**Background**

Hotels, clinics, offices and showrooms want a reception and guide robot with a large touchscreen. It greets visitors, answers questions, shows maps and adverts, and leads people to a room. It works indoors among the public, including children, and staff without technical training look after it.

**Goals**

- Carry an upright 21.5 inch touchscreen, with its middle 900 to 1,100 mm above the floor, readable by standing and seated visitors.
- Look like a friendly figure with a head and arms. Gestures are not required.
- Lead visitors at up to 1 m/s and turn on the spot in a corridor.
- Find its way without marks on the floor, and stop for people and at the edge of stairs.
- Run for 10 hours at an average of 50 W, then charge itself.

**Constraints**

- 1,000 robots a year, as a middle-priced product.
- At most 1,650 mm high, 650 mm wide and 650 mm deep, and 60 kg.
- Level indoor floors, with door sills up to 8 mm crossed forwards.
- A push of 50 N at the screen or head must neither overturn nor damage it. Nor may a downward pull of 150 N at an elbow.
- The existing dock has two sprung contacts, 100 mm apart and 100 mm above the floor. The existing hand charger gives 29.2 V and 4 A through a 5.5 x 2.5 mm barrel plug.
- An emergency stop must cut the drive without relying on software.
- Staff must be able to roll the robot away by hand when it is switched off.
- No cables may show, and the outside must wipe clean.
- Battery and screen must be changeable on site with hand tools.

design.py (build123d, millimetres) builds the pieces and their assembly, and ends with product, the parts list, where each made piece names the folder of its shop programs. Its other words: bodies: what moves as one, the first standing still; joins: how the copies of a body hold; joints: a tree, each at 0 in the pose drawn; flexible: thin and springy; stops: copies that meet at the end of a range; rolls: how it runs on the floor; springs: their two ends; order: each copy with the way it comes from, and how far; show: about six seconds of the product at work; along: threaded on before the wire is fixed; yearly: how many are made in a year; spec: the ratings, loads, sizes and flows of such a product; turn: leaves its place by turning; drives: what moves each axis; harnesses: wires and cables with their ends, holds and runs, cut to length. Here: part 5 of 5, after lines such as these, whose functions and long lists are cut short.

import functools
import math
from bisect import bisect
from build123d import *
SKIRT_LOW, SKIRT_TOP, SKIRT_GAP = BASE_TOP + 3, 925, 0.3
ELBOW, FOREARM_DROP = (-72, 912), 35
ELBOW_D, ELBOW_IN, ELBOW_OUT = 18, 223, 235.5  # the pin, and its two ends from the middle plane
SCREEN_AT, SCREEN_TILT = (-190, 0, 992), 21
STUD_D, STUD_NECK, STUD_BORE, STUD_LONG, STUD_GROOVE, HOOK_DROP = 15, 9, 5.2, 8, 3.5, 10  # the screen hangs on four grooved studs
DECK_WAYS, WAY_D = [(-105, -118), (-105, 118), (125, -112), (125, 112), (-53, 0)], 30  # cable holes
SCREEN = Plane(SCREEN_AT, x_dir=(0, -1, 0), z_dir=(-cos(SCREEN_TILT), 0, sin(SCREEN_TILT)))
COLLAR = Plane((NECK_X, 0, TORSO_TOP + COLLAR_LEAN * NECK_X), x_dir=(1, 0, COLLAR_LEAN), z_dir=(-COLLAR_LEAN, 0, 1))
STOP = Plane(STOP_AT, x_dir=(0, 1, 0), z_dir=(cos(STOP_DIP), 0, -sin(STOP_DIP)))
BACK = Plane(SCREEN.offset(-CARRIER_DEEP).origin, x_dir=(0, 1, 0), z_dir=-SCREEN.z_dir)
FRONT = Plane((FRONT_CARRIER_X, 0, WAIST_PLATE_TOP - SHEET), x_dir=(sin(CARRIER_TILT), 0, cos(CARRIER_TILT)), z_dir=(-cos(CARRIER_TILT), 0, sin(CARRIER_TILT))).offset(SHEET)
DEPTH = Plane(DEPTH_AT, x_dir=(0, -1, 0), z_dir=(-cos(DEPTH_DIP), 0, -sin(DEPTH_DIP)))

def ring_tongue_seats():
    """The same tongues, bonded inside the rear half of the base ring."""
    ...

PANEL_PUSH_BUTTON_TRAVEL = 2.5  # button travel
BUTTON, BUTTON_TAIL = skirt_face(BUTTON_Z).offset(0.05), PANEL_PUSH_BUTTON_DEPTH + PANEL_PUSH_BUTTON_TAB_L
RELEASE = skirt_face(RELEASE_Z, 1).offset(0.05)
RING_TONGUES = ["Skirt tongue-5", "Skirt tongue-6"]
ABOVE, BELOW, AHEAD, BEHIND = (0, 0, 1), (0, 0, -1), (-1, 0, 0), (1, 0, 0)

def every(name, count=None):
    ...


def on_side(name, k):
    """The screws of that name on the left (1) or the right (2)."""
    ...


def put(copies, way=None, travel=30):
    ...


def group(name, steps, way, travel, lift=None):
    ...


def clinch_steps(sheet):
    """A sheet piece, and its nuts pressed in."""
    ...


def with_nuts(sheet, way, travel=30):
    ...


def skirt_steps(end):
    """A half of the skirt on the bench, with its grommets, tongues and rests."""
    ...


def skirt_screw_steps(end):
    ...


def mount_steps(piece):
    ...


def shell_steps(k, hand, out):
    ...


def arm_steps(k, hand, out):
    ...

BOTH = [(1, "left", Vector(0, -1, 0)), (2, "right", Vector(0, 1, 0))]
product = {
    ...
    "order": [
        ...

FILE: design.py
        # the halves of the base ring go on as they are changed: level, from ahead and from behind, with the frame in place
        *group("base ring", [put("Base ring-1"), put("Light strip-1", BELOW), put(every("Ring splice", 2), BELOW), put(every("Splice screw")[:4], ABOVE)], AHEAD, 280),
        put("Slot ceiling-1", AHEAD, 220), put(every("Ring washer", 2), ABOVE), *[put(screw, ABOVE, 200) for screw in every("Front ring screw")],
        *group("lidar", [put("Lidar-1"), put(every("Lidar post"), BELOW)], ABOVE, 70), put(every("Lidar screw"), BELOW, 60),
        *group("base ring rear", [put("Base ring rear-1"), put("Light strip-2", BELOW),
                                  *[put(tongue, -plane.y_dir, 15) for tongue, plane in zip(RING_TONGUES, ring_tongue_seats())]], BEHIND, 280),
        put(every("Ring washer", 4)[2:], ABOVE), put(every("Rear ring screw") + every("Splice screw")[4:], ABOVE),
        # the pack goes in as it is changed: from behind, over the base ring and between the rear legs
        *group("pack", [put("Battery-1"), put(every("Battery pad", 2), ABOVE)], BEHIND, 300, lift=(0, 0, 58)),
        {"group": "strap", "steps": clinch_steps("Battery strap-1")},
        {"put": ["@strap"], "path": [[12, 0, 0], [0, 0, 55], [300, 0, 0]]}, put(every("Battery screw")[-1], ABOVE),
        put("Fuse holder-1", BEHIND, 200), put(every("Fuse screw"), ABOVE),
        put(every("Deck grommet", len(DECK_WAYS)), ABOVE), put(["Servo drive-1", "Navigation computer-1"], ABOVE),
        *[put(copy, ABOVE, 60) for copy in every("Deck screw") + every("Tray post")],
        *group("tray", [
            *clinch_steps("Tray-1"), put(every("Board post", 4), BELOW), put(["Fan frame-1", "Fan rotor-1"], AHEAD), put(every("Fan screw"), AHEAD),
            put("Controller board-1", ABOVE), put(every("Board screw"), ABOVE)], BEHIND, 260, lift=(0, 0, 12)), put(every("Tray screw"), ABOVE),
        *group("front carrier", [
            *clinch_steps("Front carrier-1"), put([f"Speaker {part}-1" for part in ("frame", "magnet", "cone", "terminals")], FRONT.z_dir, 50), put("Ultrasonic pair-1", FRONT.z_dir),
            put(every("Speaker screw") + every("Ultrasonic screw"), FRONT.z_dir)], AHEAD, 80),
        put("Depth bracket-1", ABOVE), put(every("Carrier screw"), ABOVE), put("Depth camera-1", DEPTH.z_dir), put(every("Depth camera screw"), -DEPTH.z_dir),
        *group("upper frame", [
            put("Foot plate-1"), put("Web-1", ABOVE), *with_nuts("Cheek-1", ABOVE), *with_nuts("Cheek-2", ABOVE), *with_nuts("Shoulder plate-1", COLLAR.z_dir),
            put("Stop plate-1", STOP.z_dir), put("Neck tube-1", ABOVE), *with_nuts("Neck flange-1", ABOVE)], ABOVE, 30),
        put(every("Frame bolt"), ABOVE), put("Waist grommet-1", ABOVE), *mount_steps("Cheek"),
        *[step for k, _, out in BOTH for step in (put(f"Shoulder spool-{k}", out), put(on_side("Spool screw", k), out, 120),
                                                   put(every("Screen stud", 4)[2 * k - 2:2 * k], out), put(on_side("Screen bolt", k), out))],
        put(["Stop button body-1", "Stop button head-1"], STOP.z_dir), put("Stop button nut-1", -STOP.z_dir, 20), put("Stop button contacts-1", -STOP.z_dir, 15),
        *group("skirt front", [
            *skirt_steps(-1), put(["Power button body-1", "Power button-1"], BUTTON.z_dir, 45), put("Power button nut-1", -BUTTON.z_dir, 45)], FRONT.z_dir, 300),
        *skirt_screw_steps(-1),
        put(["Sensor bezel-1", "Depth window-1"], FRONT.z_dir), put("Collar-1", ABOVE, 100), put(every("Collar screw"), COLLAR.z_dir),
        # the screen hooks onto its studs; with the two screws of the wrist bar out, it lifts off again and leaves arms and torso in place
        *group("screen", [
            put("Screen bezel-1"), put(["Camera-1", "Microphone array-1", "Aerial-1", "Aerial-2", "Touch display-1"], BACK.z_dir),
            *group("carrier", [*clinch_steps("Screen carrier-1"), put(every("Android post", 4), SCREEN.z_dir)], BACK.z_dir, 30),
            put(every("Screen bracket", 2), BACK.z_dir), put(every("VESA screw") + every("Bracket screw"), BACK.z_dir),
            put("Android board-1", BACK.z_dir, 80), put(every("Android screw"), BACK.z_dir), put("Screen housing-1", BACK.z_dir, 100),
            put(every("Bezel screw") + every("Housing screw"), BACK.z_dir, 40), put("Wrist bar-1", BACK.z_dir),
            put(every("Wrist washer", 2), BACK.z_dir), put(every("Wrist bar screw"), BACK.z_dir, 50)], SCREEN.z_dir, 80, lift=SCREEN.y_dir * HOOK_DROP),
        put("Neck sleeve-1", ABOVE, 110), *with_nuts("Head bracket-1", ABOVE), put(every("Neck screw"), ABOVE),
        put("Head spacer-1", ABOVE), *[put(f"Spacer screw-{k}", out) for k, _, out in BOTH],
        *group("face", [put("Head mask-1"), put("Face window-1", AHEAD), put("Face board-1", BEHIND, 50), put(every("Face board screw"), BEHIND)], AHEAD, 50), put(every("Mask screw"), BEHIND),
        *[step for side in BOTH for step in shell_steps(*side)],
        *[step for side in BOTH for step in arm_steps(*side)],
        # the rear skirt is the service cover for pack, fuse, boards and lidar: its hem swings out, and it drops from under the waist
        {"group": "skirt rear", "steps": [*skirt_steps(1), put(["Release button body-1", "Release button-1"], RELEASE.z_dir, 45), put("Release button nut-1", -RELEASE.z_dir, 45)]},
        {"put": ["@skirt rear"], "turn": {"at": [65, 0, SKIRT_TOP], "axis": [0, -1, 0], "angle": 7}, "path": [[16, 0, -45], [300, 0, 0]]},
        *skirt_screw_steps(1),
        *[step for _, hand, out in BOTH for step in group(f"{hand} panel", [put(f"Side panel {hand}-1"), put(f"Panel border {hand}-1", out, 130)], out, 60)],
    ],
    "show": [
        {"move": {"power button": PANEL_PUSH_BUTTON_TRAVEL}, "seconds": 0.3}, {"move": {"power button": 0}, "seconds": 0.2}, {"light": True, "seconds": 0.5},
        {"move": {"roll": 900, "fan": 1440}, "seconds": 2.3},
        {"move": {"roll": 800, **{f"castor swivel {k}": 180 for k in (1, 2, 3, 4)}}, "seconds": 0.7}, {"move": {"roll": 0, "fan": 2880}, "seconds": 2},
    ],
    "spec": {
        "size": [None, 560, 1470], "grams": 51000,
        "volts": 25.6, "watts": 50, "run_hours": 10,
        "loads": [{"on": "Touch display-1", "newtons": 50, "way": BACK.z_dir, "at": SCREEN_AT},
                  {"on": "Upper arm inner left-1", "newtons": 150, "way": BELOW, "at": [ELBOW[0], -ELBOW_OUT, ELBOW[1]]}],
    },
}
